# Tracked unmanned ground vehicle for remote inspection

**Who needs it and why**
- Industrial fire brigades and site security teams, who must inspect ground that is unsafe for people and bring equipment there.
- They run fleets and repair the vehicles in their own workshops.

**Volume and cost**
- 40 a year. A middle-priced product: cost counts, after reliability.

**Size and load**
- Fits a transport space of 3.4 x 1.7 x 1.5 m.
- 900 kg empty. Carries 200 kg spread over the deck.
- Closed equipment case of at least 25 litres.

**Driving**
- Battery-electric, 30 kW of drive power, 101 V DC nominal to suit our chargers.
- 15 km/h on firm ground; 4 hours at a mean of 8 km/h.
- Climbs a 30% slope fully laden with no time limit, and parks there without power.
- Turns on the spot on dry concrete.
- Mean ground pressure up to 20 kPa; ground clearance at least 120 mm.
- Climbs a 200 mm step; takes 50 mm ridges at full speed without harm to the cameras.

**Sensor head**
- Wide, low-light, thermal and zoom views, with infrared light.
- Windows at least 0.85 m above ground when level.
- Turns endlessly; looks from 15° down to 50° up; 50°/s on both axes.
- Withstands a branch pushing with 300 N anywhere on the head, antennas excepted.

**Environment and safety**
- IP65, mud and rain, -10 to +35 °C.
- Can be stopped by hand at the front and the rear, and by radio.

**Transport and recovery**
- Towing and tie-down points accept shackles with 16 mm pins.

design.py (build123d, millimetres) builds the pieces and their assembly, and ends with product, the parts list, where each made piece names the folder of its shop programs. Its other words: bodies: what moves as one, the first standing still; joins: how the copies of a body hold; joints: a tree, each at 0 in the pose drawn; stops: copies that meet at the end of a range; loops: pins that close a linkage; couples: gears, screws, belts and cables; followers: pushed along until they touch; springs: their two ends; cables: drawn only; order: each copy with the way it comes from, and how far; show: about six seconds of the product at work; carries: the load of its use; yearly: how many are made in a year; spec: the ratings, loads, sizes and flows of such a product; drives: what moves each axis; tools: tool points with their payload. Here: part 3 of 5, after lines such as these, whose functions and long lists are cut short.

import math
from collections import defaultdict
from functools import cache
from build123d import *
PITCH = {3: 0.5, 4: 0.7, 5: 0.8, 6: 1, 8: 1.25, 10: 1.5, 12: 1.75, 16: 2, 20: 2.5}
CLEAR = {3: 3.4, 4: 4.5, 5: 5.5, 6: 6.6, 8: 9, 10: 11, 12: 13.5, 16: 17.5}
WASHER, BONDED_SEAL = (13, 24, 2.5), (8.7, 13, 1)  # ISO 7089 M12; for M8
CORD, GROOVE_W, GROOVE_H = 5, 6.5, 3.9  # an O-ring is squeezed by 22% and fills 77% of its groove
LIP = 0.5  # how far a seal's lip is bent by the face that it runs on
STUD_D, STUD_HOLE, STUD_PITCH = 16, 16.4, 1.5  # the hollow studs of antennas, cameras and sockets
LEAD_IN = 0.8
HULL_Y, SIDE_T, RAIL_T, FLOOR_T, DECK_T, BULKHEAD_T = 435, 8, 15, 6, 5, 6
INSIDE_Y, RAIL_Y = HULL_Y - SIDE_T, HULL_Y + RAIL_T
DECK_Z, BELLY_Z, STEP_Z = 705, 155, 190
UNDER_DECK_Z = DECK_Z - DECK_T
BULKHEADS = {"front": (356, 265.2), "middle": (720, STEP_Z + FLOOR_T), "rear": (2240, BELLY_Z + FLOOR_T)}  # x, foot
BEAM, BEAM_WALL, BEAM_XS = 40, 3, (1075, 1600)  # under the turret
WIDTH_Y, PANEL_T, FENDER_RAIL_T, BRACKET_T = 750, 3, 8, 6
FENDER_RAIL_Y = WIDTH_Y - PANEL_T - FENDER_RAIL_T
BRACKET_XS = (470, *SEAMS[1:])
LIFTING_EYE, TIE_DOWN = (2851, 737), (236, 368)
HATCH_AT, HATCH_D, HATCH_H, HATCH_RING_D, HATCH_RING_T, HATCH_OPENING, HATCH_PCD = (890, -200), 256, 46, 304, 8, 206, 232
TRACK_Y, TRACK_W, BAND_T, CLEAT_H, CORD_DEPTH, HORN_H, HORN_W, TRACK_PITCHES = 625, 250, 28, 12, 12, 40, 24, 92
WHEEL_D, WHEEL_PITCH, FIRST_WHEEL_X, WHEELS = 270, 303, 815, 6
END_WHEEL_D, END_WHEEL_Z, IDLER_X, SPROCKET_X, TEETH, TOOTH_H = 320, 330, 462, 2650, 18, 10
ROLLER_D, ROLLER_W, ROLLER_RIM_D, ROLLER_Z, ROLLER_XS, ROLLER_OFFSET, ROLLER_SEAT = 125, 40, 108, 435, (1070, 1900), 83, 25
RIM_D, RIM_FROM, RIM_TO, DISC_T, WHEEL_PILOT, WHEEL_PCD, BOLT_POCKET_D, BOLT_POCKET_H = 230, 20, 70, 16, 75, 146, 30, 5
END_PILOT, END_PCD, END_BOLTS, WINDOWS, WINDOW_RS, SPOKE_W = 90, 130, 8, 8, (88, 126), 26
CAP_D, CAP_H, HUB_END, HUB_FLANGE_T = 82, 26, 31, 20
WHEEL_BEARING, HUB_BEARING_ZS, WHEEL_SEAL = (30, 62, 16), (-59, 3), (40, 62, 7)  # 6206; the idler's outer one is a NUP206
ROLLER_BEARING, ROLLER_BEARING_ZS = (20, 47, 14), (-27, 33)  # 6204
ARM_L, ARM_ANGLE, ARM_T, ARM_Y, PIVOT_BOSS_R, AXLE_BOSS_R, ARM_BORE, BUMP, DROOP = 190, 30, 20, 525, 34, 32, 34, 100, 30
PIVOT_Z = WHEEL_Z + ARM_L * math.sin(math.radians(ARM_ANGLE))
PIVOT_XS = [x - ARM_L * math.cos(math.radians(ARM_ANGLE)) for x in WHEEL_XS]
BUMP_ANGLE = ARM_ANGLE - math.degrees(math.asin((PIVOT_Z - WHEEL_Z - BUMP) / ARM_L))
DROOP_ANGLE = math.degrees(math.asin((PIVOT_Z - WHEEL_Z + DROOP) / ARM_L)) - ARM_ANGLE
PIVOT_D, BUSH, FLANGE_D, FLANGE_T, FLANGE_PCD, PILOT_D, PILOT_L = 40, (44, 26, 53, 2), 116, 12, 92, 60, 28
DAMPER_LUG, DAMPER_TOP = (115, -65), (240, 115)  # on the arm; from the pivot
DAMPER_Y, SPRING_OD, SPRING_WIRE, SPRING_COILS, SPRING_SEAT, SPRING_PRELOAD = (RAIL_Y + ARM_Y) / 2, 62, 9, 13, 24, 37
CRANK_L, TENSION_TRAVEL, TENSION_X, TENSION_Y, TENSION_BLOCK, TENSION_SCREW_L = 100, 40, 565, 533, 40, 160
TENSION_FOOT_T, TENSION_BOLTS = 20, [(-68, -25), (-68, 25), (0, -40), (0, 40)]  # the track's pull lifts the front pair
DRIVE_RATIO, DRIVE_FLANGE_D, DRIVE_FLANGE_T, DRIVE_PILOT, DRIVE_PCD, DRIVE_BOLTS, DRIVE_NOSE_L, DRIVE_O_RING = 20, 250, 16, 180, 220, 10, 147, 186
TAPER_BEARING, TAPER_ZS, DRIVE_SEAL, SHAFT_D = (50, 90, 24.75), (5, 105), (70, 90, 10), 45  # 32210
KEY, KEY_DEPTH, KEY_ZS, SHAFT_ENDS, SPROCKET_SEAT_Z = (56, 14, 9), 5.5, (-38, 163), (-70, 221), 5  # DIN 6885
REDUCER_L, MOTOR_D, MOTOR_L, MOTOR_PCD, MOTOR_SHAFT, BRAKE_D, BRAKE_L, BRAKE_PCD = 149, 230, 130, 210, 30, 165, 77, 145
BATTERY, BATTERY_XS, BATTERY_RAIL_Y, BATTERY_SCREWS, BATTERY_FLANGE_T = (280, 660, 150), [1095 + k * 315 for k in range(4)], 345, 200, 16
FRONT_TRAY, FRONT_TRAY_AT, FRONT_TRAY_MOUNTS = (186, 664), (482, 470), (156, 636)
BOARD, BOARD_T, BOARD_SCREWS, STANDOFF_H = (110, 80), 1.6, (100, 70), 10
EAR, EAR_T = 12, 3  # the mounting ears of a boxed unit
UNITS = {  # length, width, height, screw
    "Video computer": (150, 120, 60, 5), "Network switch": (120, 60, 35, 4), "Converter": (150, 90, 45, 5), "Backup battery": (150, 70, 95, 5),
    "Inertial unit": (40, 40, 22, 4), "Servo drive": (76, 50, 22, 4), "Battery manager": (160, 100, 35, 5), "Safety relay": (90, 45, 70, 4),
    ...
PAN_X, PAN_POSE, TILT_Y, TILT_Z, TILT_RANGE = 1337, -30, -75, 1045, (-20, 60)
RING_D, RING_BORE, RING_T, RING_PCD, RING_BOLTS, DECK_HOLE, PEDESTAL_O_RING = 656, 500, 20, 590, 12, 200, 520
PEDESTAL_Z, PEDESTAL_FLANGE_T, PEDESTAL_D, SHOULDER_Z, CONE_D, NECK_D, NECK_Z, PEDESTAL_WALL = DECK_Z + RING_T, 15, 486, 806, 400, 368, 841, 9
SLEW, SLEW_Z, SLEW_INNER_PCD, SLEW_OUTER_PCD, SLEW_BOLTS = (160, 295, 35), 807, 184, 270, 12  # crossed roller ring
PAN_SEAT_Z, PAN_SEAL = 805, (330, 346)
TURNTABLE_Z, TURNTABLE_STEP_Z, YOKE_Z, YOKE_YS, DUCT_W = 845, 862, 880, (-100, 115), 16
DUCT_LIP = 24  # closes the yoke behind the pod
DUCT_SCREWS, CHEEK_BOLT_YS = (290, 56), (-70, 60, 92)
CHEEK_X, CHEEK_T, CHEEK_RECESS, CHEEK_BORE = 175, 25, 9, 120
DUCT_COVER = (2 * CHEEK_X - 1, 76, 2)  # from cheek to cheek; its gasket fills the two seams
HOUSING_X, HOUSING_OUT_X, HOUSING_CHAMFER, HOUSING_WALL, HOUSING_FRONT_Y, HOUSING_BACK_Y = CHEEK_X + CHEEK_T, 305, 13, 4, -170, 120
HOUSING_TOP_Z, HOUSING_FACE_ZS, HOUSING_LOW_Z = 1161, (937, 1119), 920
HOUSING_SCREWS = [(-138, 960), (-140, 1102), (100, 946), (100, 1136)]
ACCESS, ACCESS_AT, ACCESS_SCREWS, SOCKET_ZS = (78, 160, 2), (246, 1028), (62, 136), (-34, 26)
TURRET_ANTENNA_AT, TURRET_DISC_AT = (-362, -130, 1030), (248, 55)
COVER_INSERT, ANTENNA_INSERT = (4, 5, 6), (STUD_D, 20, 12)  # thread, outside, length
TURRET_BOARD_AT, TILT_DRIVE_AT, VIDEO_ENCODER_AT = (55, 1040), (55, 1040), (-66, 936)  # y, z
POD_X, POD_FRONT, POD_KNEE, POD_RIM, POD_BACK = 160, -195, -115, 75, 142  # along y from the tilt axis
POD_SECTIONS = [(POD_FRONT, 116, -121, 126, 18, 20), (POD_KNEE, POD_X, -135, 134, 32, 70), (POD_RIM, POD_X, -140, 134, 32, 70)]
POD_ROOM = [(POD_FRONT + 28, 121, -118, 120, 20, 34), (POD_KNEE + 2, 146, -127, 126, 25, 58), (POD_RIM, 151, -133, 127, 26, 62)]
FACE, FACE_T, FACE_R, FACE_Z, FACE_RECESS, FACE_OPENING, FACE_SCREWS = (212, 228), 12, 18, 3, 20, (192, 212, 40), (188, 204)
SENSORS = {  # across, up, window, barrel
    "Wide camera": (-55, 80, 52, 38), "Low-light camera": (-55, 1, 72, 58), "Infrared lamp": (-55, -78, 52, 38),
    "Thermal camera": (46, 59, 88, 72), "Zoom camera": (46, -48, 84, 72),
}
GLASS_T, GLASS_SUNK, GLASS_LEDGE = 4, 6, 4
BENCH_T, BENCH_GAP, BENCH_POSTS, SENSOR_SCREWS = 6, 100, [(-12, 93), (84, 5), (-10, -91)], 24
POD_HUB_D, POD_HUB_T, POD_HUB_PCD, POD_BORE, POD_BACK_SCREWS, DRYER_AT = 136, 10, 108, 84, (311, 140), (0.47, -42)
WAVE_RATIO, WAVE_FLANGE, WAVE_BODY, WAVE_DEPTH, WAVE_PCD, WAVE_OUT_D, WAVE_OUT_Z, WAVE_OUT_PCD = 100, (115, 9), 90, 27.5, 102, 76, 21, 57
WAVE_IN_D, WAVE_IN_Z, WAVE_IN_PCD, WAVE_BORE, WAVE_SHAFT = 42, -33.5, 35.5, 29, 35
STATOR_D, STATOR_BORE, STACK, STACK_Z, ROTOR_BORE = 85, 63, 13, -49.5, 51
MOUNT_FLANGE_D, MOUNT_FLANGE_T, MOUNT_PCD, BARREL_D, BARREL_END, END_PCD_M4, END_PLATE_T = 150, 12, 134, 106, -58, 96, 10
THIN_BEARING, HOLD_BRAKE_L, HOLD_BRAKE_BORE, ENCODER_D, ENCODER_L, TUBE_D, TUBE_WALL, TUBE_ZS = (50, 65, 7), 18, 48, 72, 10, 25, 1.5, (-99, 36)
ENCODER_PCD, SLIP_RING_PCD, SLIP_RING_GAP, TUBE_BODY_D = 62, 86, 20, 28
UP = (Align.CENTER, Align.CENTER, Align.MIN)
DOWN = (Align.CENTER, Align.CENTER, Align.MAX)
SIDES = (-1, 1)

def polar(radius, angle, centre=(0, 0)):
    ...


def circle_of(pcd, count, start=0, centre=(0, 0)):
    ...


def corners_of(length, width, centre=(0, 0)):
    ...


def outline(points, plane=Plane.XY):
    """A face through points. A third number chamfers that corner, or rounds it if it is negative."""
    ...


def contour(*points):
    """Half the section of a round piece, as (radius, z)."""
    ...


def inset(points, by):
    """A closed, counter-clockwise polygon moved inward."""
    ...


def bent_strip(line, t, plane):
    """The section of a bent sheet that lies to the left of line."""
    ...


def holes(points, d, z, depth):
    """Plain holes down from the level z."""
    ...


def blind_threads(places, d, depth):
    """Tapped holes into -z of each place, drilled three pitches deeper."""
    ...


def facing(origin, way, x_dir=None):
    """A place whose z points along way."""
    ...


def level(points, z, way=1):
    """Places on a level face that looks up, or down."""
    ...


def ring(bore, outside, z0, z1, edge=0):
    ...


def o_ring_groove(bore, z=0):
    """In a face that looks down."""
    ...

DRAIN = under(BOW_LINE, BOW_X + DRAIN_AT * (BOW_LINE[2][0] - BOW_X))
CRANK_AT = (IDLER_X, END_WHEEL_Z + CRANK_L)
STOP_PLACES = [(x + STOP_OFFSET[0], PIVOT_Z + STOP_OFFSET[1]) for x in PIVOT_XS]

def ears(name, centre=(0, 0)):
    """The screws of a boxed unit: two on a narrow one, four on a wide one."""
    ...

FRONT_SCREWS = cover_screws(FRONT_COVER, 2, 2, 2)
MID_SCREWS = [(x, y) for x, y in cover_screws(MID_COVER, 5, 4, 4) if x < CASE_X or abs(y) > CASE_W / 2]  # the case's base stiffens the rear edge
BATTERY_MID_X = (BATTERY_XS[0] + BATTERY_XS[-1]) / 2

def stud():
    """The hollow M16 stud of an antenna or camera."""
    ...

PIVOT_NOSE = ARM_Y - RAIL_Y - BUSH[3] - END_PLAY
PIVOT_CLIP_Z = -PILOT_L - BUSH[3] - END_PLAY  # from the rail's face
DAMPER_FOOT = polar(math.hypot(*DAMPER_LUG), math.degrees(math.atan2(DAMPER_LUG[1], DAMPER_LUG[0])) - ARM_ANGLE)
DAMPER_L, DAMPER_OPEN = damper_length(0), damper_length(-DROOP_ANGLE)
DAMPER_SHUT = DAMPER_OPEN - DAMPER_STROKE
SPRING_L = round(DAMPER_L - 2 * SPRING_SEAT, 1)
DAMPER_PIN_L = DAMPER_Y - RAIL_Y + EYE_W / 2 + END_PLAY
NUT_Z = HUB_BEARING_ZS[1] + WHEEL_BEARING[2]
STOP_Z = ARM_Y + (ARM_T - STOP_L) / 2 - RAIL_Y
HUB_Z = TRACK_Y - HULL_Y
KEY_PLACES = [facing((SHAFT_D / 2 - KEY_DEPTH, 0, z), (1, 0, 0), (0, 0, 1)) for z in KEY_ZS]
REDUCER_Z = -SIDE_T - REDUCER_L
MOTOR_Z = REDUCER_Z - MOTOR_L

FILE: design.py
# ======================================================================== Turret actuator
WAVE_FLANGE_SCREWS, WAVE_OUT_SCREWS, WAVE_IN_SCREWS = circle_of(WAVE_PCD, 6), circle_of(WAVE_OUT_PCD, 6, 30), circle_of(WAVE_IN_PCD, 3)
MOUNT_SCREWS, END_SCREWS, ENCODER_SCREWS, SLIP_RING_SCREWS = circle_of(MOUNT_PCD, 4, 45), circle_of(END_PCD_M4, 4, 45), circle_of(ENCODER_PCD, 2, 90), circle_of(SLIP_RING_PCD, 2)
BRAKE_Z = BARREL_END - END_PLATE_T
ENCODER_Z = BRAKE_Z - HOLD_BRAKE_L
TUBE_SHOULDERS = (ENCODER_Z - 1, WAVE_OUT_Z + 2)
THIN_JOURNAL = THIN_BEARING[0] + 0.01  # k5; the outer rings float in their seats
MOTOR_LEADS = facing((0, BARREL_D / 2, BARREL_END + 26), (0, 1, 0))


@cache
def make_wave_reducer(part):
    body, out, shaft = WAVE_BODY / 2, WAVE_OUT_D / 2, WAVE_SHAFT / 2
    with BuildPart() as reducer:
        if part == "housing":
            revolve(contour((shaft + 0.45, -WAVE_DEPTH), (body, -WAVE_DEPTH, LEAD_IN), (body, 0), (WAVE_FLANGE[0] / 2, 0), (WAVE_FLANGE[0] / 2, WAVE_FLANGE[1]), (body, WAVE_FLANGE[1]),
                            (body, WAVE_OUT_Z - 1, LEAD_IN), (out + 0.45, WAVE_OUT_Z - 1), (out + 0.45, 2), (shaft + 0.45, 2)), Axis.Z)
            holes(circle_of(WAVE_PCD, 12), CLEAR[4], WAVE_FLANGE[1], WAVE_FLANGE[1])
        elif part == "output":
            revolve(ring(WAVE_SHAFT + 0.9, WAVE_OUT_D, 2.3, WAVE_OUT_Z, 0.5), Axis.Z)
            holes(WAVE_OUT_SCREWS, 4, WAVE_OUT_Z, 6)
        else:
            revolve(contour((WAVE_BORE / 2, WAVE_IN_Z), (WAVE_IN_D / 2, WAVE_IN_Z), (WAVE_IN_D / 2, -WAVE_DEPTH - 0.4), (shaft, -WAVE_DEPTH - 0.4), (shaft, WAVE_OUT_Z + 1, 0.5), (WAVE_BORE / 2, WAVE_OUT_Z + 1)), Axis.Z)
            holes(WAVE_IN_SCREWS, 3, WAVE_IN_Z + 4.5, 4.5)
    return reducer.part


@cache
def make_motor_housing():
    flange, barrel, stator, top = MOUNT_FLANGE_D / 2, BARREL_D / 2, STATOR_D / 2 + 0.025, STACK_Z + STACK
    with BuildPart() as housing:
        revolve(contour((WAVE_BODY / 2 + 0.01, 0, LEAD_IN), (flange, 0, LEAD_IN), (flange, -MOUNT_FLANGE_T, LEAD_IN), (barrel, -MOUNT_FLANGE_T), (barrel, BARREL_END, LEAD_IN), (stator, BARREL_END, LEAD_IN),
                        (stator, top), (stator - 1.3, top), (stator - 1.3, -WAVE_DEPTH - 1), (WAVE_BODY / 2 + 0.01, -WAVE_DEPTH - 1)), Axis.Z)
        holes(MOUNT_SCREWS, CLEAR[6], 0, MOUNT_FLANGE_T)
        blind_threads(level(WAVE_FLANGE_SCREWS, 0), 4, 8)
        blind_threads(level(END_SCREWS, BARREL_END, -1), 4, 9)
        with Locations(MOTOR_LEADS):
            Hole(3.1, 14)
    return housing.part


@cache
def make_torque_motor(part):
    r, bore, top = STATOR_D / 2, STATOR_BORE / 2, STACK_Z + STACK
    with BuildPart() as motor:
        if part == "stator":
            revolve(contour((bore, STACK_Z), (bore + 1.3, STACK_Z), (bore + 1.3, STACK_Z - 5.5, 1.5), (r - 2.2, STACK_Z - 5.5, 1.5), (r - 2.2, STACK_Z), (r, STACK_Z), (r, top), (r - 2.2, top),
                            (r - 2.2, top + 5.5, 1.5), (bore + 1.3, top + 5.5, 1.5), (bore + 1.3, top), (bore, top)), Axis.Z)
        else:
            revolve(ring(ROTOR_BORE, STATOR_BORE - 1.2, STACK_Z - 2, top + 2), Axis.Z)
    return motor.part


@cache
def make_rotor_shaft():
    seat, journal, hub, end, collar = ROTOR_BORE / 2 - 0.015, THIN_JOURNAL / 2, HOLD_BRAKE_BORE / 2 - 0.015, ENCODER_Z + 2, STACK_Z + STACK + 2
    with BuildPart() as shaft:
        revolve(contour((WAVE_IN_D / 2 + 0.01, WAVE_IN_Z + 3, 0.4), (seat + 2.5, WAVE_IN_Z + 3), (seat + 2.5, collar), (seat, collar), (seat, BARREL_END - 2), (journal, BARREL_END - 2), (journal, BRAKE_Z, 0.4),
                        (hub, BRAKE_Z), (hub, end, 0.5), (21.5, end), (21.5, WAVE_IN_Z - 6), (WAVE_BORE / 2, WAVE_IN_Z - 6), (WAVE_BORE / 2, WAVE_IN_Z), (WAVE_IN_D / 2 + 0.01, WAVE_IN_Z)), Axis.Z)
        holes(WAVE_IN_SCREWS, CLEAR[3], WAVE_IN_Z, 6)
    return shaft.part


@cache
def make_end_plate():
    seat, pilot = THIN_BEARING[1] / 2, STATOR_D / 2 - 0.01
    with BuildPart() as plate:
        revolve(contour((seat, BARREL_END + 2, 0.5), (pilot, BARREL_END + 2, 0.5), (pilot, BARREL_END), (BARREL_D / 2, BARREL_END), (BARREL_D / 2, BRAKE_Z, 0.5), (seat, BRAKE_Z)), Axis.Z)
        holes(END_SCREWS, CLEAR[4], BARREL_END, END_PLATE_T)
    return plate.part

@cache
def make_holding_brake(part):
    bore = HOLD_BRAKE_BORE / 2
    with BuildPart() as brake:
        if part == "body":
            revolve(contour((bore + 3, ENCODER_Z), (BARREL_D / 2, ENCODER_Z, 1), (BARREL_D / 2, BRAKE_Z), (bore + 3, BRAKE_Z), (bore + 3, BRAKE_Z - 2.9), (40, BRAKE_Z - 2.9), (40, BRAKE_Z - 7.1), (bore + 3, BRAKE_Z - 7.1)), Axis.Z)
            holes(END_SCREWS, CLEAR[4], BRAKE_Z, HOLD_BRAKE_L)
            holes(ENCODER_SCREWS, 3, ENCODER_Z + 7, 7)
            holes(SLIP_RING_SCREWS, 4, ENCODER_Z + 7, 7)
        else:
            revolve(contour((bore, BRAKE_Z - 14), (bore + 2.5, BRAKE_Z - 14), (bore + 2.5, BRAKE_Z - 7), (39.5, BRAKE_Z - 7), (39.5, BRAKE_Z - 3), (bore + 2.5, BRAKE_Z - 3), (bore + 2.5, BRAKE_Z), (bore, BRAKE_Z)), Axis.Z)
    return brake.part


@cache
def make_encoder(part):
    with BuildPart() as encoder:
        if part == "reader":
            revolve(ring(48.6, ENCODER_D, ENCODER_Z - ENCODER_L, ENCODER_Z, 0.5), Axis.Z)
            holes(ENCODER_SCREWS, CLEAR[3], ENCODER_Z, ENCODER_L)
        else:
            revolve(ring(TUBE_D + 0.04, 48, ENCODER_Z - ENCODER_L, ENCODER_Z - 1), Axis.Z)
    return encoder.part


@cache
def make_cable_tube():
    """One shoulder squares it on the turntable or pod hub, the other seats the encoder's ring."""
    (z0, z1), (low, high), r, body = TUBE_ZS, TUBE_SHOULDERS, TUBE_D / 2, TUBE_BODY_D / 2
    with BuildPart() as tube:
        revolve(contour((r - TUBE_WALL, z0), (r, z0, 0.5), (r, low), (body, low), (body, high), (r, high), (r, z1, 0.5), (r - TUBE_WALL, z1)), Axis.Z)
    return tube.part


@cache
def make_slip_ring(part):
    top = ENCODER_Z - SLIP_RING_GAP
    with BuildPart() as slip_ring:
        if part == "stator":
            revolve(contour((0, top - 52), (22, top - 52, 1), (22, top - 3), (SLIP_RING_PCD / 2 + 7, top - 3), (SLIP_RING_PCD / 2 + 7, top), (11.2, top), (11.2, top - 3), (15.2, top - 3), (15.2, top - 45), (0, top - 45)), Axis.Z)
            holes(SLIP_RING_SCREWS, CLEAR[4], top, 3)
        else:
            r = TUBE_D / 2 - TUBE_WALL - 0.02
            revolve(contour((0, top - 44.8), (15, top - 44.8), (15, top - 3.2), (r, top - 3.2), (r, top + 20, 0.5), (0, top + 20)), Axis.Z)
    return slip_ring.part


# ======================================================================== Turret
PAN_Z = PAN_SEAT_Z + MOUNT_FLANGE_T
SLEW_TOP_Z = SLEW_Z + SLEW[2]
SLEW_INNER_SCREWS, SLEW_OUTER_SCREWS = circle_of(SLEW_INNER_PCD, SLEW_BOLTS, 15), circle_of(SLEW_OUTER_PCD, SLEW_BOLTS, 15)
CHEEK_BOLTS = [(s * (CHEEK_X + CHEEK_T / 2), y) for s in SIDES for y in CHEEK_BOLT_YS]
PEDESTAL_FLOOR_Z = PAN_SEAT_Z - 16
PEDESTAL_TOP_Z = PEDESTAL_Z + PEDESTAL_FLANGE_T


def pedestal_section(stock=0):
    """Its section; with stock, as it is cast."""
    r, wall, seat, bore = PEDESTAL_D / 2, PEDESTAL_WALL, SLEW[1] / 2 + 0.05, BARREL_D / 2 + 0.1
    inside = [(seat + 7, PEDESTAL_FLOOR_Z, -6), (seat + 9, NECK_Z - wall, -6), (NECK_D / 2 - 8, NECK_Z - wall, -6), (CONE_D / 2 - 8, SHOULDER_Z - wall, -8), (r - wall - 1, SHOULDER_Z - wall, -8), (r - wall + 2, PEDESTAL_Z - stock)]
    outside = [(RING_D / 2 - 2 + stock / 20, PEDESTAL_Z - stock), (RING_D / 2 - 2.6, PEDESTAL_TOP_Z, -4), (r + 1, PEDESTAL_TOP_Z, -6), (r - 1, SHOULDER_Z, -12), (CONE_D / 2, SHOULDER_Z, -5), (NECK_D / 2 - 0.45 * stock, NECK_Z + stock)]
    if stock:
        return [(bore - stock - 1, PEDESTAL_FLOOR_Z)] + inside + outside + [(seat - stock, NECK_Z + stock), (seat - stock - 2, SLEW_Z + stock, -3), (bore - stock, SLEW_Z + stock)]
    return [(bore, PEDESTAL_FLOOR_Z)] + inside + outside + [(seat, NECK_Z), (seat, SLEW_Z), (seat - 27, SLEW_Z), (seat - 27, PAN_SEAT_Z), (bore, PAN_SEAT_Z)]


@cache
def make_pedestal():
    with BuildPart() as pedestal:
        revolve(contour(*pedestal_section()), Axis.Z)
        holes(circle_of(RING_PCD, RING_BOLTS, 180 / RING_BOLTS), CLEAR[10], PEDESTAL_TOP_Z, PEDESTAL_FLANGE_T)
        holes(circle_of(RING_PCD, RING_BOLTS, 180 / RING_BOLTS), 22, PEDESTAL_TOP_Z, 4)
        holes(SLEW_OUTER_SCREWS, 10, SLEW_Z, SLEW_Z - PEDESTAL_FLOOR_Z)
        holes(MOUNT_SCREWS, 6, PAN_SEAT_Z, PAN_SEAT_Z - PEDESTAL_FLOOR_Z)
        o_ring_groove(PEDESTAL_O_RING, PEDESTAL_Z)
    return pedestal.part


@cache
def make_slewing_ring(part):
    bore, outside, high = SLEW
    pitch, v = (bore + outside) / 4, 9.9
    with BuildPart() as race:
        if part == "outer":
            revolve(contour((pitch + 0.25, 0), (outside / 2, 0, 1.5), (outside / 2, high, 1.5), (pitch + 0.25, high), (pitch + 0.25, high / 2 + v), (pitch + 0.25 + v, high / 2), (pitch + 0.25, high / 2 - v)), Axis.Z)
            holes(SLEW_OUTER_SCREWS, CLEAR[10], high, high)
            holes(SLEW_OUTER_SCREWS, 17.5, high, 10.8)
        else:
            revolve(contour((bore / 2, 0, 1.5), (pitch - 0.25, 0), (pitch - 0.25, high / 2 - v), (pitch - 0.25 + v, high / 2), (pitch - 0.25, high / 2 + v), (pitch - 0.25, high), (bore / 2, high, 1.5)), Axis.Z)
            holes(SLEW_INNER_SCREWS, 10, high, high)
    return race.part


@cache
def make_lip_ring(bore, outside, gap):
    """A face seal: its back is bonded on z = 0 and its lip runs on the piece across the gap."""
    high = gap + LIP
    with BuildPart() as seal:
        revolve(contour((bore / 2, 0), (outside / 2 - 2, 0), (outside / 2 - 2, 1.5), (bore / 2 + 2.5, 1.5), (outside / 2, high), (outside / 2 - 1.5, high), (bore / 2, 2)), Axis.Z)
    return seal.part


@cache
def make_turntable():
    out_z, (y0, y1) = PAN_Z + WAVE_OUT_Z, YOKE_YS
    with BuildPart() as table:
        with Locations((0, 0, TURNTABLE_Z)):
            Cylinder(NECK_D / 2 - 1, TURNTABLE_STEP_Z - TURNTABLE_Z, align=UP)
            Cylinder(SLEW_INNER_PCD / 2 + 14, TURNTABLE_Z - SLEW_TOP_Z, align=DOWN)
            Cylinder(SLEW[0] / 2 - 0.03, TURNTABLE_Z - out_z, align=DOWN)
        with BuildSketch(Plane.XY.offset(TURNTABLE_STEP_Z)):
            with Locations((0, (y0 + y1) / 2)):
                RectangleRounded(2 * HOUSING_X, y1 - y0, 8)
        extrude(amount=YOKE_Z - TURNTABLE_STEP_Z)
        with BuildSketch(Plane.XY.offset(YOKE_Z)):  # cable duct
            SlotOverall(2 * HOUSING_X - 6, DUCT_W)
        extrude(amount=-12, mode=Mode.SUBTRACT)
        holes([(0, 0)], TUBE_D + 0.06, YOKE_Z, YOKE_Z - out_z)
        holes([(0, 0)], WAVE_SHAFT + 3, out_z + 2, 2)
        for points, d, sunk, deep in ((SLEW_INNER_SCREWS, CLEAR[10], 18, 18), (WAVE_OUT_SCREWS, CLEAR[4], 8, 22), (CHEEK_BOLTS, CLEAR[8], CLEAR[8], 1)):
            holes(points, d, YOKE_Z, YOKE_Z - out_z)
            holes(points, sunk, YOKE_Z, deep)
        blind_threads(level(corners_of(*DUCT_SCREWS), YOKE_Z), 4, 8)
    return table.part


@cache
def make_duct_cover():
    with BuildPart() as cover:
        extrude(bent_strip([(-DUCT_COVER[1] / 2, 0), (YOKE_YS[1], 0), (YOKE_YS[1], DUCT_LIP)], DUCT_COVER[2], Plane.YZ), DUCT_COVER[0] / 2, both=True)
        holes(corners_of(*DUCT_SCREWS), CLEAR[4], DUCT_COVER[2], DUCT_COVER[2])
    return cover.part


def housing_profile(front, low, top, foot):
    """The side view of a cheek or side housing, as (y, z)."""
    return [(front, HOUSING_FACE_ZS[0]), (foot, low), (HOUSING_BACK_Y - 10, low), (HOUSING_BACK_Y, low + 14), (HOUSING_BACK_Y, top - 12), (HOUSING_BACK_Y - 12, top), (-60, top), (front, HOUSING_FACE_ZS[1])]


CHEEK_PROFILE = housing_profile(HOUSING_FRONT_Y, YOKE_Z, HOUSING_TOP_Z, YOKE_YS[0] + 6)
TILT_SCREWS = circle_of(MOUNT_PCD, 4, 45, (TILT_Y, TILT_Z))
TURRET_BOARD_SCREWS = corners_of(*BOARD_SCREWS[::-1], TURRET_BOARD_AT)
TILT_DRIVE_SCREWS = [(TILT_DRIVE_AT[0], TILT_DRIVE_AT[1] + x) for x, _ in ears("Servo drive")]
VIDEO_ENCODER_SCREWS = ears("Video encoder", VIDEO_ENCODER_AT)


def across(points, x, way=1):
    """Places on a face across the head."""
    return [facing((x, y, z), (way, 0, 0), (0, 0, 1)) for y, z in points]


@cache
def make_cheek(s):
    with BuildPart() as cheek:
        extrude(outline(CHEEK_PROFILE, Plane.YZ.offset(CHEEK_X)), CHEEK_T)
        with Locations(*across([(TILT_Y, TILT_Z)], HOUSING_X)):
            CounterBoreHole(CHEEK_BORE / 2, MOUNT_FLANGE_D / 2 + 0.05, CHEEK_RECESS)
        with BuildSketch(Plane.YZ.offset(HOUSING_X)):  # the cables rise here from the duct
            with Locations((0, YOKE_Z)):
                SlotOverall(130, 22, rotation=90)
        extrude(amount=-20, mode=Mode.SUBTRACT)
        with Locations(*across(TILT_SCREWS, HOUSING_X)):
            Hole(3, CHEEK_T)
        blind_threads(across(HOUSING_SCREWS, HOUSING_X), 5, 12)
        blind_threads(across(TILT_DRIVE_SCREWS if s > 0 else VIDEO_ENCODER_SCREWS, HOUSING_X), 4, 8)
        blind_threads(level(CHEEK_BOLTS[len(CHEEK_BOLT_YS):], YOKE_Z, -1), 8, 19)
        if s < 0:
            blind_threads(across(TURRET_BOARD_SCREWS, HOUSING_X), 3, 8)
            mirror(about=Plane.YZ, mode=Mode.REPLACE)
    return cheek.part


@cache
def housing_body(wall=0):
    knee = HOUSING_OUT_X - HOUSING_CHAMFER
    middle = housing_profile(HOUSING_FRONT_Y, HOUSING_LOW_Z - 4, HOUSING_TOP_Z, YOKE_YS[0] + 6)
    outer = inset(housing_profile(HOUSING_FRONT_Y + 14, HOUSING_LOW_Z, HOUSING_TOP_Z, YOKE_YS[0] + 6), 5)
    rows = [(HOUSING_X, CHEEK_PROFILE), (knee - 0.4 * wall, middle), (HOUSING_OUT_X - wall, outer)]
    with BuildPart() as body:
        loft([outline(inset(points, wall), Plane.YZ.offset(x)) for x, points in rows], ruled=True)
    return body.part


ACCESS_PLACE = facing((ACCESS_AT[0], HOUSING_FRONT_Y, ACCESS_AT[1]), (0, -1, 0), (1, 0, 0))


@cache
def make_insert(thread, outside, length):
    with BuildPart() as insert:
        Cylinder(outside / 2, length, align=DOWN)
        Hole(thread / 2)
    return insert.part


@cache
def make_side_housing(s):
    with BuildPart() as housing:
        add(housing_body())
        add(housing_body(HOUSING_WALL), mode=Mode.SUBTRACT)
        with Locations(*across(HOUSING_SCREWS, HOUSING_X)):
            Cylinder(8, HOUSING_OUT_X - HOUSING_X - 2, align=UP)
        with Locations(*across(HOUSING_SCREWS, HOUSING_OUT_X)):
            CounterBoreHole(CLEAR[5] / 2, 5, HOUSING_OUT_X - HOUSING_X - 10)
        with Locations(ACCESS_PLACE):
            Box(ACCESS[0] - 26, ACCESS[1] - 40, 2 * HOUSING_WALL, mode=Mode.SUBTRACT)
            with Locations(*corners_of(*ACCESS_SCREWS)):
                Cylinder(5.5, 8, align=DOWN)
            holes(corners_of(*ACCESS_SCREWS), COVER_INSERT[1], 0, 8)
        if s > 0:
            with BuildSketch(Plane.YZ.offset(HOUSING_OUT_X)):  # the arc on the outer face
                with Locations((85, 1095)):
                    Circle(105)
                with Locations((97, 1095)):
                    Circle(110, mode=Mode.SUBTRACT)
                with Locations((0, 1095)):
                    Rectangle(80, 104, mode=Mode.INTERSECT)
            extrude(amount=-1.5, mode=Mode.SUBTRACT)
            with Locations((*TURRET_DISC_AT, HOUSING_TOP_Z)):
                Cylinder(15, ANTENNA_INSERT[2], align=DOWN)
                Hole(ANTENNA_INSERT[1] / 2 + 0.05, ANTENNA_INSERT[2])
        else:
            x, y, z = TURRET_ANTENNA_AT
            with Locations((-x, y, z)):  # the antenna's arm, with its cable way
                Cylinder(30, 36, align=DOWN)
            with Locations((HOUSING_OUT_X - HOUSING_WALL, y + 8, z - 36)):
                Box(-x - HOUSING_OUT_X, 44, 36, align=(Align.MIN, Align.CENTER, Align.MIN))
                Box(20, 44, 91, align=(Align.MIN, Align.CENTER, Align.MIN))
            holes([(-x, y)], ANTENNA_INSERT[1] + 0.1, z, ANTENNA_INSERT[2])
            holes([(-x, y)], CLEAR[STUD_D], z, 31)
            with Locations(facing((-x, y, z - 25.5), (-1, 0, 0))):
                Cylinder(5, -x - HOUSING_OUT_X + 10, align=UP, mode=Mode.SUBTRACT)
            brow = Vector(0, -60 - HOUSING_FRONT_Y, HOUSING_TOP_Z - HOUSING_FACE_ZS[1])
            with BuildSketch(Plane(Vector(ACCESS_AT[0], HOUSING_FRONT_Y, HOUSING_FACE_ZS[1]) + brow * 0.45, (1, 0, 0), Vector(1, 0, 0).cross(brow))):  # the oval dish on top
                Ellipse(28, 34)
            extrude(amount=-2, mode=Mode.SUBTRACT)
            mirror(about=Plane.YZ, mode=Mode.REPLACE)
    return housing.part


@cache
def make_access_cover(sockets):
    with BuildPart() as cover:
        with BuildSketch():
            RectangleRounded(*ACCESS[:2], 6)
        extrude(amount=ACCESS[2])
        holes(corners_of(*ACCESS_SCREWS), CLEAR[4], ACCESS[2], ACCESS[2])
        if sockets:
            holes([(0, z) for z in SOCKET_ZS], STUD_HOLE, ACCESS[2], ACCESS[2])
    return cover.part


@cache
def make_service_socket():
    with BuildPart() as socket:
        revolve(contour((0, 0), (19, 0), (19, 4, 1), (14, 4), (14, 13, 2), (0, 13)), Axis.Z)
        stud()
    return socket.part


def pod_outline(y, half, low, high, corner, crown):
    return outline([(-half, low, corner), (half, low, corner), (half, high - corner), (half - crown, high), (crown - half, high), (-half, high - corner)], Plane.XZ.offset(-y))


def pod_loft(rows):
    return Solid.make_loft([pod_outline(*row).outer_wire() for row in rows], ruled=True)


FACE_SEAT = facing((0, POD_FRONT + FACE_RECESS, FACE_Z), (0, -1, 0), (1, 0, 0))
POD_HUB_SCREWS = circle_of(POD_HUB_PCD, 6)
POD_RIM_PLACES = [facing((x, POD_RIM, z), (0, 1, 0)) for x, z in corners_of(*POD_BACK_SCREWS, (0, 5))]  # off centre, so that the back fits only one way up
POD_CHEEK = Vector(POD_X - POD_SECTIONS[0][1], POD_KNEE - POD_FRONT)
DRYER = facing((POD_SECTIONS[0][1] + DRYER_AT[0] * POD_CHEEK.X, POD_FRONT + DRYER_AT[0] * POD_CHEEK.Y, DRYER_AT[1]), (POD_CHEEK.Y, -POD_CHEEK.X, 0))


@cache
def make_pod():
    """Drawn about the tilt axis."""
    with BuildPart() as pod:
        add(pod_loft(POD_SECTIONS))
        add(pod_loft(POD_ROOM), mode=Mode.SUBTRACT)
        with BuildSketch(FACE_SEAT):
            RectangleRounded(FACE[0] + 0.6, FACE[1] + 0.6, FACE_R + 0.3)
        extrude(amount=FACE_RECESS, mode=Mode.SUBTRACT)
        with BuildSketch(FACE_SEAT):
            RectangleRounded(*FACE_OPENING)
        extrude(amount=-10, mode=Mode.SUBTRACT)
        with Locations(FACE_SEAT):
            holes(corners_of(*FACE_SCREWS), 4, 0, 9)
        for s in SIDES:
            with Locations(*across([(0, 0)], s * POD_X, s)):
                holes([(0, 0)], POD_BORE, 0, 16)
                holes(POD_HUB_SCREWS, 5, 0, 16)
        blind_threads(POD_RIM_PLACES, 4, 8)
        with Locations(DRYER):
            Hole(6, 22)
    return pod.part


@cache
def make_pod_back():
    (_, half, low, high, corner, crown), wall = POD_SECTIONS[-1], 3
    rows = [(POD_RIM + 4, half - 13, low + 5, high - 5, corner - 4, crown - 8), (POD_RIM + 38, half - 22, -108, 98, 30, 62), (POD_BACK, half - 50, -66, 60, 22, 46)]
    room = [(y, x - wall, z0 + 1.6 * wall, z1 - 1.6 * wall, *c) for y, x, z0, z1, *c in rows]
    with BuildPart() as back:
        extrude(pod_outline(*POD_SECTIONS[-1]), -4)
        add(pod_loft(rows))
        add(pod_loft([(POD_RIM, *room[0][1:]), *room[:2], (POD_BACK - wall, *room[2][1:])]), mode=Mode.SUBTRACT)
        with Locations(*POD_RIM_PLACES):
            Hole(CLEAR[4] / 2, 4)
    return back.part


@cache
def make_pod_hub():
    """z from the pod's side."""
    r, pilot = POD_HUB_D / 2, POD_BORE / 2 - 0.03
    with BuildPart() as hub:
        revolve(contour((TUBE_D / 2 + 0.03, -5, 0.5), (pilot, -5, LEAD_IN), (pilot, 0), (r, 0, 0.5), (r, POD_HUB_T, 0.5), (WAVE_SHAFT / 2 + 1.5, POD_HUB_T), (WAVE_SHAFT / 2 + 1.5, POD_HUB_T - 2), (TUBE_D / 2 + 0.03, POD_HUB_T - 2, 0.5)), Axis.Z)
        holes(WAVE_OUT_SCREWS, CLEAR[4], POD_HUB_T, POD_HUB_T + 5)
        holes(POD_HUB_SCREWS, CLEAR[5], POD_HUB_T, POD_HUB_T)
        holes(POD_HUB_SCREWS, 10, POD_HUB_T, 5.5)
    return hub.part


TRUNNION_BEARING_Z = -1  # these two pieces share the actuator's frame


@cache
def make_trunnion():
    r, journal, end = WAVE_OUT_D / 2, THIN_JOURNAL / 2, TRUNNION_BEARING_Z - THIN_BEARING[2] - 2
    with BuildPart() as trunnion:
        revolve(contour((13, end, 1), (journal, end, LEAD_IN), (journal, TRUNNION_BEARING_Z), (journal + 2, TRUNNION_BEARING_Z), (journal + 2, 7), (r, 7, 0.5), (r, WAVE_OUT_Z, 0.5),
                        (WAVE_SHAFT / 2 + 1.45, WAVE_OUT_Z), (WAVE_SHAFT / 2 + 1.45, WAVE_OUT_Z + 1.5), (13, WAVE_OUT_Z + 1.5)), Axis.Z)
        blind_threads(level(WAVE_OUT_SCREWS, WAVE_OUT_Z), 4, 8)
    return trunnion.part


@cache
def make_bearing_plate():
    r, seat, back = MOUNT_FLANGE_D / 2, THIN_BEARING[1] / 2, TRUNNION_BEARING_Z - THIN_BEARING[2] - 1
    with BuildPart() as plate:
        revolve(contour((seat, 0, 0.5), (r, 0, LEAD_IN), (r, -MOUNT_FLANGE_T, LEAD_IN), (seat - 2.5, -MOUNT_FLANGE_T, 0.5), (seat - 2.5, back), (seat, back)), Axis.Z)
        holes(MOUNT_SCREWS, CLEAR[6], 0, MOUNT_FLANGE_T)
    return plate.part


@cache
def make_faceplate():
    with BuildPart() as plate:
        with BuildSketch():
            RectangleRounded(*FACE, FACE_R)
        extrude(amount=FACE_T)
        for x, y, window, _ in SENSORS.values():
            with Locations((x, y, FACE_T)):
                CounterBoreHole(window / 2 - GLASS_LEDGE, window / 2 + 0.2, GLASS_SUNK)
        holes(corners_of(*FACE_SCREWS), CLEAR[4], FACE_T, FACE_T)
        holes(corners_of(*FACE_SCREWS), 8, FACE_T, 4)
        blind_threads(level(BENCH_POSTS, 0, -1), 4, 6)
    return plate.part


@cache
def make_window(d):
    with BuildPart() as window:
        Cylinder(d / 2, GLASS_T, align=UP)
    return window.part


def sensor_screws(name):
    return circle_of(SENSOR_SCREWS, 2, 0, SENSORS[name][:2])


@cache
def make_optical_bench():
    with BuildPart() as bench:
        with BuildSketch():
            RectangleRounded(FACE_OPENING[0] - 4, FACE_OPENING[1] - 4, FACE_OPENING[2])
        extrude(amount=BENCH_T)
        holes(BENCH_POSTS + [p for name in SENSORS for p in sensor_screws(name)], CLEAR[4], BENCH_T, BENCH_T)
        holes([s[:2] for s in SENSORS.values()], 10, BENCH_T, BENCH_T)
    return bench.part


@cache
def make_sensor(name):
    r = SENSORS[name][3] / 2
    with BuildPart() as sensor:
        revolve(contour((0, 0), (r - 2, 0), (r - 2, 55), (r, 58), (r, BENCH_GAP - 1, 1), (r - 4, BENCH_GAP - 1), (r - 8, BENCH_GAP - 7), (0, BENCH_GAP - 4)), Axis.Z)
        holes(circle_of(SENSOR_SCREWS, 2), 4, 8, 8)
    return sensor.part


@cache
def make_dryer():
    with BuildPart() as dryer:
        revolve(contour((0, -18), (6, -18, 1), (6, 0), (23, 0), (23, 6, 2), (4, 6), (4, 5), (0, 5)), Axis.Z)
    return dryer.part


# ======================================================================== Where each copy stands, what it moves with, and when it goes in
places, bodies = defaultdict(list), defaultdict(list, hull=[])
order, joins, joints, stops, loops, couples, followers, springs, drives = ([] for _ in range(9))
HAND = {-1: "left", 1: "right"}
HOME, ABOVE, BELOW, AHEAD, ASTERN, AXLE = Location(), (0, 0, 1), (0, 0, -1), (-1, 0, 0), (1, 0, 0), [0, -1, 0]
SCREW_NAMES = {"ISO4762": "Cap screw", "ISO7380": "Button screw", "ISO4017": "Hexagon bolt"}
CAP, BUTTON, HEX = SCREW_NAMES


def point(at, *local):
    return [round(v, 3) for v in (at * Pos(*local or (0, 0, 0))).position]


def heading(at, way=ABOVE):
    return [round(v, 5) for v in (at * Pos(*way)).position - at.position]


def copy(piece, at, body="hull"):
    places[piece].append(at)
    bodies[body].append(f"{piece}-{len(places[piece])}")
    return bodies[body][-1]


def put(steps, names, way, travel=300):
    """One step of the order; way is a direction, or a list of straight moves outward."""
    steps.append({"put": names, "path": way} if isinstance(way[0], (list, tuple)) else {"put": names, "from": list(way), "travel": travel})
    return names


def fit(steps, piece, ats, way=None, body="hull", travel=300, to=None, how=None):
    """Copies of one piece, which come along way or else down their own z, and are joined to the copies in to."""
    ways, names = defaultdict(list), []
    for at in ats if isinstance(ats, list) else [ats]:
        names.append(copy(piece, at, body))
        ways[str(way or heading(at))].append((names[-1], way or heading(at)))
        joins.extend([names[-1], other, how] for other in to or [])
    for batch in ways.values():
        put(steps, [name for name, _ in batch], batch[0][1], travel)
    return names


def screws(steps, standard, d, length, ats, body="hull", then=None, travel=30):
    """then gives, for a screw in a tight place, the rest of its way out."""
    piece = f"{SCREW_NAMES[standard]} M{d}x{length}"
    if not then:
        return fit(steps, piece, ats, body=body, travel=length + travel)
    return [fit(steps, piece, at, [heading(at, (0, 0, length + 8)), *then(at.position)], body)[0] for at in ats]


def washered(steps, length, ats, body="hull"):
    """M12 cap screws on washers."""
    fit(steps, "Washer M12", ats, body=body, travel=100)
    screws(steps, CAP, 12, length, [at * Pos(0, 0, WASHER[2]) for at in ats], body)


def away_from(centre, axis, far=400):
    """The way out square to an axis."""
    def way(p):
        off = p - centre
        return [[round(v, 1) for v in (off - Vector(axis) * off.dot(Vector(axis))).normalized() * far]]
    return way


def on(frame, points, z, way=1):
    return [frame * at for at in level(points, z, way)]


def group(name, steps):
    order.append({"group": name, "steps": steps})
    return ["@" + name]


def outboard(s, x, y, z, turn=0):
    return facing((x, s * y, z), (0, s, 0), (math.cos(math.radians(turn)), 0, math.sin(math.radians(turn))))


def upright(s, y, t, x=0, z=0, turn=0):
    """For a plate drawn as (x, z), which lies from y to y + t on that side."""
    return outboard(-1, x, y if s < 0 else -y - t, z, turn)


def hinge(name, parent, at, axis=AXLE, **more):
    joints.append({"name": name, "type": "hinge", "on": parent, "moves": name, "at": at, "axis": axis, **more})


def bearing(steps, kind, at, way, inner, outer, shaft=None, seat=None):
    rings = [copy(f"{kind} inner ring", at, inner), copy(f"{kind} outer ring", at, outer)]
    joins.extend([name, other, "press"] for name, other in zip(rings, (shaft, seat)) if other)
    return put(steps, rings, way, 200)


def fit_o_ring(steps, piece, face):
    """Into the groove of a face that looks down."""
    fit(steps, piece, face * Pos(0, 0, GROOVE_H / 2), heading(face, BELOW), travel=60)


def fit_studded(steps, piece, at, t, way=None):
    """An antenna or camera on a plate of thickness t, and the nut behind it."""
    fit(steps, piece, at, travel=60)
    fit(steps, "Stud nut", on(at, [(0, 0)], -t, -1), way, travel=40)


def weld_hull():
    """MIG welds, in a fixture."""
    floor = fit(order, "Floor plate", HOME)
    bow = fit(order, "Bow plate", HOME, AHEAD, to=floor, how="weld")
    fit(order, "Drain boss", on(DRAIN, [(0, 0)], -FLOOR_T, -1), to=bow, how="weld")
    stern = fit(order, "Stern plate", HOME, ASTERN, to=floor, how="weld")
    fit(order, "Battery rail", [Pos(BATTERY_MID_X, s * BATTERY_RAIL_Y, BELLY_Z + FLOOR_T) for s in SIDES], to=floor, how="weld", travel=600)
    sides = [fit(order, "Hull side", upright(s, INSIDE_Y, SIDE_T), (0, s, 0), to=floor + bow + stern, how="weld")[0] for s in SIDES]
    walls = [fit(order, f"{which.capitalize()} bulkhead", facing((x + BULKHEAD_T, 0, 0), AHEAD, ABOVE), ABOVE, travel=600, to=sides + (bow if which == "front" else floor), how="weld")[0]
             for which, (x, _) in BULKHEADS.items()]
    fit(order, "Tray bar", [Location((FRONT_TRAY_AT[0] + s * FRONT_TRAY_MOUNTS[0] / 2, 0, FRONT_TRAY_AT[1]), (0, 0, 90)) for s in SIDES], to=sides, how="weld")
    beams = fit(order, "Deck beam", [Location((x, 0, UNDER_DECK_Z - BEAM / 2), (90, 0, 0)) for x in BEAM_XS], ABOVE, to=sides, how="weld")
    fit(order, "Brow", HOME, ABOVE, to=bow + sides, how="weld")
    brackets = []
    for s, side in zip(SIDES, sides):
        rail = fit(order, "Suspension rail", upright(s, HULL_Y, RAIL_T), (0, s, 0), to=[side], how="weld")
        fit(order, "Stop post", [outboard(s, x, RAIL_Y, z) for x, z in STOP_PLACES], to=rail, how="weld")
        fit(order, "Tie-down", facing((TIE_DOWN[0], s * HULL_Y, TIE_DOWN[1]), (0.8, 0, -0.6), (0, s, 0)), (0, s, 0), to=[side], how="weld")
        brackets += fit(order, "Fender bracket", [facing((x, 0, 0), (s, 0, 0), (0, s, 0)) for x in BRACKET_XS], (0, s, 0), to=[side], how="weld")
        fit(order, "Fender rail", upright(s, FENDER_RAIL_Y, FENDER_RAIL_T), (0, s, 0), to=brackets[-len(BRACKET_XS):], how="weld")
    deck = fit(order, "Deck", HOME, to=sides + walls + beams + brackets + stern, how="weld")
    tail = fit(order, "Tail plate", HOME, ASTERN, to=sides + deck, how="weld")
    fit(order, "Lifting eye", [upright(s, INSIDE_Y + SIDE_T / 2, 0) for s in SIDES], ABOVE, to=tail, how="weld")
    fit(order, "Turret ring", Pos(PAN_X, 0, DECK_Z), to=deck, how="weld")
    fit(order, "Hatch ring", Pos(*HATCH_AT, DECK_Z), to=deck, how="weld")
    fit(order, "Coaming", Pos(0, 0, DECK_Z), to=deck, how="weld")
    fit(order, "Rivet nut", level(FRONT_SCREWS + MID_SCREWS, DECK_Z), travel=60, to=deck, how="crimp")  # their necks are upset behind the deck after painting


def fit_arm(s, name, piece, x, z, length, turn):
    """A pivot housing with its bushes, and the arm or crank that is welded to its two shafts."""
    out, pivot, steps = (0, s, 0), outboard(s, x, RAIL_Y, z), []
    housing = fit(steps, "Pivot housing", pivot)
    fit(steps, "Pivot bush", on(pivot, [(0, 0)], PIVOT_NOSE) + on(pivot, [(0, 0)], -PILOT_L, -1), to=housing, how="press")
    fit(steps, "Pivot seal", outboard(s, x, ARM_Y, z), travel=30, to=housing, how="press")
    fit_o_ring(steps, "Housing O-ring", pivot)
    put(order, group(f"{name} pivot", steps), out, 400)
    screws(order, CAP, 10, 25, on(pivot, circle_of(FLANGE_PCD, 4, 45), FLANGE_T))
    axle_x, axle_z = polar(length, turn, (x, z))
    axle, steps = outboard(s, axle_x, TRACK_Y, axle_z), []
    arm = fit(steps, piece, upright(s, ARM_Y, ARM_T, x, z, turn), body=name)
    fit(steps, "Pivot shaft", outboard(s, x, ARM_Y, z), (0, -s, 0), name, to=arm, how="weld")
    spindle = fit(steps, "Spindle", axle, body=name, to=arm, how="weld")
    return steps, arm[0], spindle[0], pivot, axle


def slide_arm_in(s, name, steps, pivot):
    put(order, group(name, steps), (0, s, 0), 400)
    fit(order, "Pivot circlip", on(pivot, [(0, 0)], PIVOT_CLIP_Z, -1), body=name, travel=30)


def fit_hub(s, piece, axle, arm, wheel, outer="Wheel bearing"):
    out, steps = (0, s, 0), []
    hub = fit(steps, piece, axle, body=wheel)
    bearing(steps, "Wheel bearing", axle * Pos(0, 0, HUB_BEARING_ZS[0]), (0, -s, 0), arm, wheel, seat=hub[0])
    fit(steps, "Wheel seal", axle * Pos(0, 0, HUB_BEARING_ZS[0] - WHEEL_SEAL[2] - 3), (0, -s, 0), wheel, to=hub, how="press")
    fit(steps, "Bearing spacer", axle * Pos(0, 0, HUB_BEARING_ZS[0] + WHEEL_BEARING[2]), body=arm)
    bearing(steps, outer, axle * Pos(0, 0, HUB_BEARING_ZS[1]), out, arm, wheel, seat=hub[0])
    put(order, group(f"{wheel} hub", steps), out)
    fit(order, "Axle nut", axle * Pos(0, 0, NUT_Z), body=arm)
    hinge(wheel, arm, point(axle))
    return hub


def fit_tyred(steps, piece, tyre, at, way, body):
    mould = []
    names = fit(mould, piece, at, body=body)
    names += fit(mould, tyre, at, body=body, to=names[:], how="overmould")
    put(steps, group(names[0].lower(), mould), way)
    return names


def fit_discs(s, piece, axle, wheel, hub):
    """Two discs back to back, their bolts and the cap. Gives the copies that the track lies on."""
    road, treads = piece == "Wheel disc", []
    for at in (axle * Rot(180, 0, 0), axle):
        treads += fit_tyred(order, piece, "Wheel tyre", at, (0, s, 0), wheel)[1:] if road else fit(order, piece, at, (0, s, 0), wheel)
    screws(order, HEX, 10, 45 if road else 50, on(axle, circle_of(WHEEL_PCD, 4), DISC_T - BOLT_POCKET_H) if road else on(axle, circle_of(END_PCD, END_BOLTS), DISC_T), wheel)
    fit(order, "Hub cap", axle * Pos(0, 0, HUB_END), body=wheel, to=hub, how="press")
    return treads

def fit_station(s, k):
    name, wheel, damper, rod = (f"{HAND[s]} {part} {k + 1}" for part in ("arm", "wheel", "damper", "damper rod"))
    x = PIVOT_XS[k]
    rubber = fit(order, "Stop rubber", outboard(s, STOP_PLACES[k][0], RAIL_Y + STOP_Z, STOP_PLACES[k][1]), to=[f"Stop post-{len(places['Stop rubber']) + 1}"], how="glue")
    steps, arm, _, pivot, axle = fit_arm(s, name, "Swing arm", x, PIVOT_Z, ARM_L, -ARM_ANGLE)
    top, foot = (Vector(x + dx, s * DAMPER_Y, PIVOT_Z + dz) for dx, dz in (DAMPER_TOP, DAMPER_FOOT))
    down = (foot - top).normalized()
    upper, lower = facing(top, down, Vector(0, s, 0).cross(down)), facing(foot, -down, Vector(0, s, 0).cross(down))
    strut = []
    unit = put(strut, [copy("Damper body", upper, damper), copy("Damper rod", lower, rod)], ABOVE)
    spring = fit(strut, "Wheel spring", upper * Pos(0, 0, (DAMPER_L - SPRING_L) / 2), body=damper, to=unit[:1], how="press")  # only centred there; its preload holds it between the seats
    fit(strut, "Damper end", lower, heading(upper), rod, 60)
    pins = {name: facing((foot.X, s * ARM_Y, foot.Z), (0, -s, 0)), "hull": outboard(s, top.X, RAIL_Y, top.Z)}
    for body, at in pins.items():
        fit(strut, "Damper pin", at, heading(at, BELOW), body, 60)
    put(steps, group(damper, strut), (0, -s, 0))
    washered(steps, 65, [pins[name] * Pos(0, 0, DAMPER_PIN_L)], name)
    slide_arm_in(s, name, steps, pivot)
    washered(order, 65, [pins["hull"] * Pos(0, 0, DAMPER_PIN_L)])
    hinge(name, "hull", point(pivot), range=[-round(DROOP_ANGLE, 2), round(BUMP_ANGLE, 2)])
    hinge(damper, "hull", list(top))
    joints.append({"name": rod, "type": "slide", "on": damper, "moves": rod, "at": list(foot), "axis": list(down), "range": [round(DAMPER_SHUT - DAMPER_L, 1), round(DAMPER_OPEN - DAMPER_L, 1)]})
    loops.append({"between": [rod, name], "at": list(foot), "axis": AXLE})
    springs.append({"copy": spring[0], "from": [damper, list(top + down * SPRING_SEAT)], "to": [rod, list(foot - down * SPRING_SEAT)]})
    stops.extend([{"joint": name, "at": round(BUMP_ANGLE, 2), "between": [arm, rubber[0]]}, {"joint": name, "at": -round(DROOP_ANGLE, 2), "between": unit}])
    return name, wheel, axle


def fit_idler(s):
    name, wheel, screw = (f"{HAND[s]} {part}" for part in ("crank", "idler", "tension screw"))
    seat, steps = outboard(s, TENSION_X, RAIL_Y, END_WHEEL_Z), []
    head = facing((IDLER_X + AXLE_BOSS_R + TENSION_SCREW_L, s * TENSION_Y, END_WHEEL_Z), ASTERN)
    fit(steps, "Tension block", seat, to=fit(steps, "Tension foot", seat), how="weld")
    nut = fit(steps, "Tension nut", facing((TENSION_X + TENSION_BLOCK / 2, s * TENSION_Y, END_WHEEL_Z), ASTERN))
    bolt = fit(steps, "Tension screw", head, body=screw)
    put(order, group(f"{HAND[s]} tensioner", steps), (0, s, 0))
    washered(order, 35, on(seat, TENSION_BOLTS, TENSION_FOOT_T))
    steps, crank, _, pivot, axle = fit_arm(s, name, "Idler crank", *CRANK_AT, CRANK_L, -90)
    slide_arm_in(s, name, steps, pivot)
    turns = 360 * TENSION_TRAVEL / PITCH[20]  # its travel in use; the bolt has no end stop and backs out further
    joints.append({"name": screw, "type": "screw", "on": "hull", "moves": screw, "at": point(head), "axis": list(AHEAD), "pitch": PITCH[20], "range": [-turns, turns], "holds_by": [nut[0], bolt[0]]})
    swing = round(math.degrees(math.asin(TENSION_TRAVEL / CRANK_L)), 1)
    hinge(name, "hull", point(pivot), range=[-swing, swing])
    followers.append({"joint": name, "between": [crank, bolt[0]], "toward": 1})  # the track's pull keeps it on the screw
    return wheel, fit_discs(s, "Idler disc", axle, wheel, fit_hub(s, "Idler hub", axle, name, wheel, "Idler bearing"))


def fit_roller(s, k):
    name, seat, out, steps, tyres = f"{HAND[s]} roller {k + 1}", outboard(s, ROLLER_XS[k], RAIL_Y, ROLLER_Z), (0, s, 0), [], []
    housing = fit(steps, "Roller housing", seat)
    for z, way in zip(ROLLER_BEARING_ZS, SIDES):
        bearing(steps, "Roller bearing", seat * Pos(0, 0, z), (0, way * s, 0), name, "hull", seat=housing[0])
    fit_o_ring(steps, "Housing O-ring", seat)
    put(order, group(f"{name} housing", steps), out, 400)
    screws(order, CAP, 10, 25, on(seat, circle_of(FLANGE_PCD, 4, 45), FLANGE_T))
    steps = []
    axle = fit(steps, "Roller axle", seat, body=name)
    for way in SIDES:
        at = on(seat, [(0, 0)], TRACK_Y - RAIL_Y + way * ROLLER_OFFSET, way)[0]
        roller, tyre = fit_tyred(steps, "Roller", "Roller tyre", at, heading(at), name)
        joins.append([roller, axle[0], "press"])
        tyres.append(tyre)
    put(order, group(name, steps), out, 400)
    fit(order, "Roller circlip", on(seat, [(0, 0)], ROLLER_BEARING_ZS[0] - 0.1, -1), body=name, travel=30)
    hinge(name, "hull", point(seat))
    return name, tyres


def fit_drive(s):
    name, rotor, wall, out, inward, steps = f"{HAND[s]} sprocket", f"{HAND[s]} drive rotor", outboard(s, SPROCKET_X, HULL_Y, END_WHEEL_Z), (0, s, 0), (0, -s, 0), []
    gear = put(steps, [copy("Reducer housing", wall), copy("Reducer output", wall, name), copy("Reducer input", wall, rotor)], out)
    motor = put(steps, [copy("Drive motor case", wall), copy("Drive motor rotor", wall, rotor)], inward)
    screws(steps, HEX, 8, 25, on(wall, circle_of(MOTOR_PCD, 4, 18), REDUCER_Z + 12), then=away_from(wall.position, out))
    put(steps, [copy("Parking brake body", wall), copy("Parking brake disc", wall, rotor)], inward)
    screws(steps, CAP, 8, 90, on(wall, circle_of(BRAKE_PCD, 3), MOTOR_Z - BRAKE_L, -1))
    put(order, group(f"{HAND[s]} drive unit", steps), [[0, -s * 65, 0], [0, 0, 650]])
    steps = []
    housing = fit(steps, "Drive housing", wall)
    cones = [bearing(steps, "Drive bearing", at, heading(at), name, "hull", seat=housing[0])[0] for at in on(wall, [(0, 0)], TAPER_ZS[0] + TAPER_BEARING[2], -1) + on(wall, [(0, 0)], TAPER_ZS[1])]
    fit(steps, "Drive seal", on(wall, [(0, 0)], DRIVE_NOSE_L - 2, -1), to=housing, how="press")
    fit(steps, "Drive shaft", wall, inward, name, 400, cones, "press")
    for at, way in zip(KEY_PLACES, SIDES):
        fit(steps, "Drive key", wall * at, [[KEY_DEPTH + 0.5, 0, 0], [0, 200 * way * s, 0]], name)
    fit_o_ring(steps, "Drive O-ring", wall)
    put(order, group(f"{HAND[s]} final drive", steps), out, 450)
    screws(order, HEX, 12, 40, on(wall, circle_of(DRIVE_PCD, DRIVE_BOLTS), DRIVE_FLANGE_T))
    axle = wall * Pos(0, 0, HUB_Z)
    hub = fit(order, "Sprocket hub", axle, body=name)
    fit(order, "Axle washer", axle * Pos(0, 0, SPROCKET_SEAT_Z), body=name)
    fit(order, "Axle nut", axle * Pos(0, 0, SPROCKET_SEAT_Z + 4), body=name)
    hinge(name, "hull", point(axle))
    hinge(rotor, "hull", point(wall, 0, 0, REDUCER_Z))
    couples.append({"follows": rotor, "drive": name, "ratio": DRIVE_RATIO, "between": [gear[2], gear[1]], "unit": True})
    drives.append({"joint": name, "by": motor, "rated": 500, "peak": 1200, "speed": 1590, "brake": True})
    return name, fit_discs(s, "Sprocket disc", axle, name, hub)


def fit_running_gear(s):
    stations = [fit_station(s, k) for k in range(WHEELS)]
    idler = fit_idler(s)
    wheels = [(wheel, fit_discs(s, "Wheel disc", axle, wheel, fit_hub(s, "Wheel hub", axle, arm, wheel))) for arm, wheel, axle in stations]
    wheels += [idler] + [fit_roller(s, k) for k in range(len(ROLLER_XS))]
    sprocket, discs = fit_drive(s)
    track = copy("Track", upright(s, TRACK_Y, 0))
    order.append({"put": [track], "in_place": "wound"})  # it is endless: laid on from the side with the idler slack and the outer discs off
    couples.extend({"follows": name, "drive": sprocket, "between": [treads[1], discs[1]], "belt": track} for name, treads in wheels)


def fit_unit(steps, name, at, grip, body="hull", way=None):
    """A boxed unit on its screws; grip is the thickness that they are tapped into."""
    fit(steps, name, at, way, body, 150)
    screws(steps, CAP, UNITS[name][3], min(n for n in (8, 10, 12) if n >= EAR_T + grip), on(at, ears(name), EAR_T), body, way and (lambda p: way))


def fit_board(steps, ats, at, body="hull"):
    fit(steps, "Board spacer", ats, body=body, travel=30)
    fit(steps, "Control board", at * Pos(0, 0, STANDOFF_H), body=body, travel=100)
    screws(steps, CAP, 3, 6, [p * Pos(0, 0, STANDOFF_H + BOARD_T) for p in ats], body)


def fit_earth(steps, at, way=None):
    fit(steps, "Earth lug", at, way, travel=150)
    screws(steps, CAP, 6, 8, [at * Pos(0, 0, 1)], then=way and (lambda p: way))
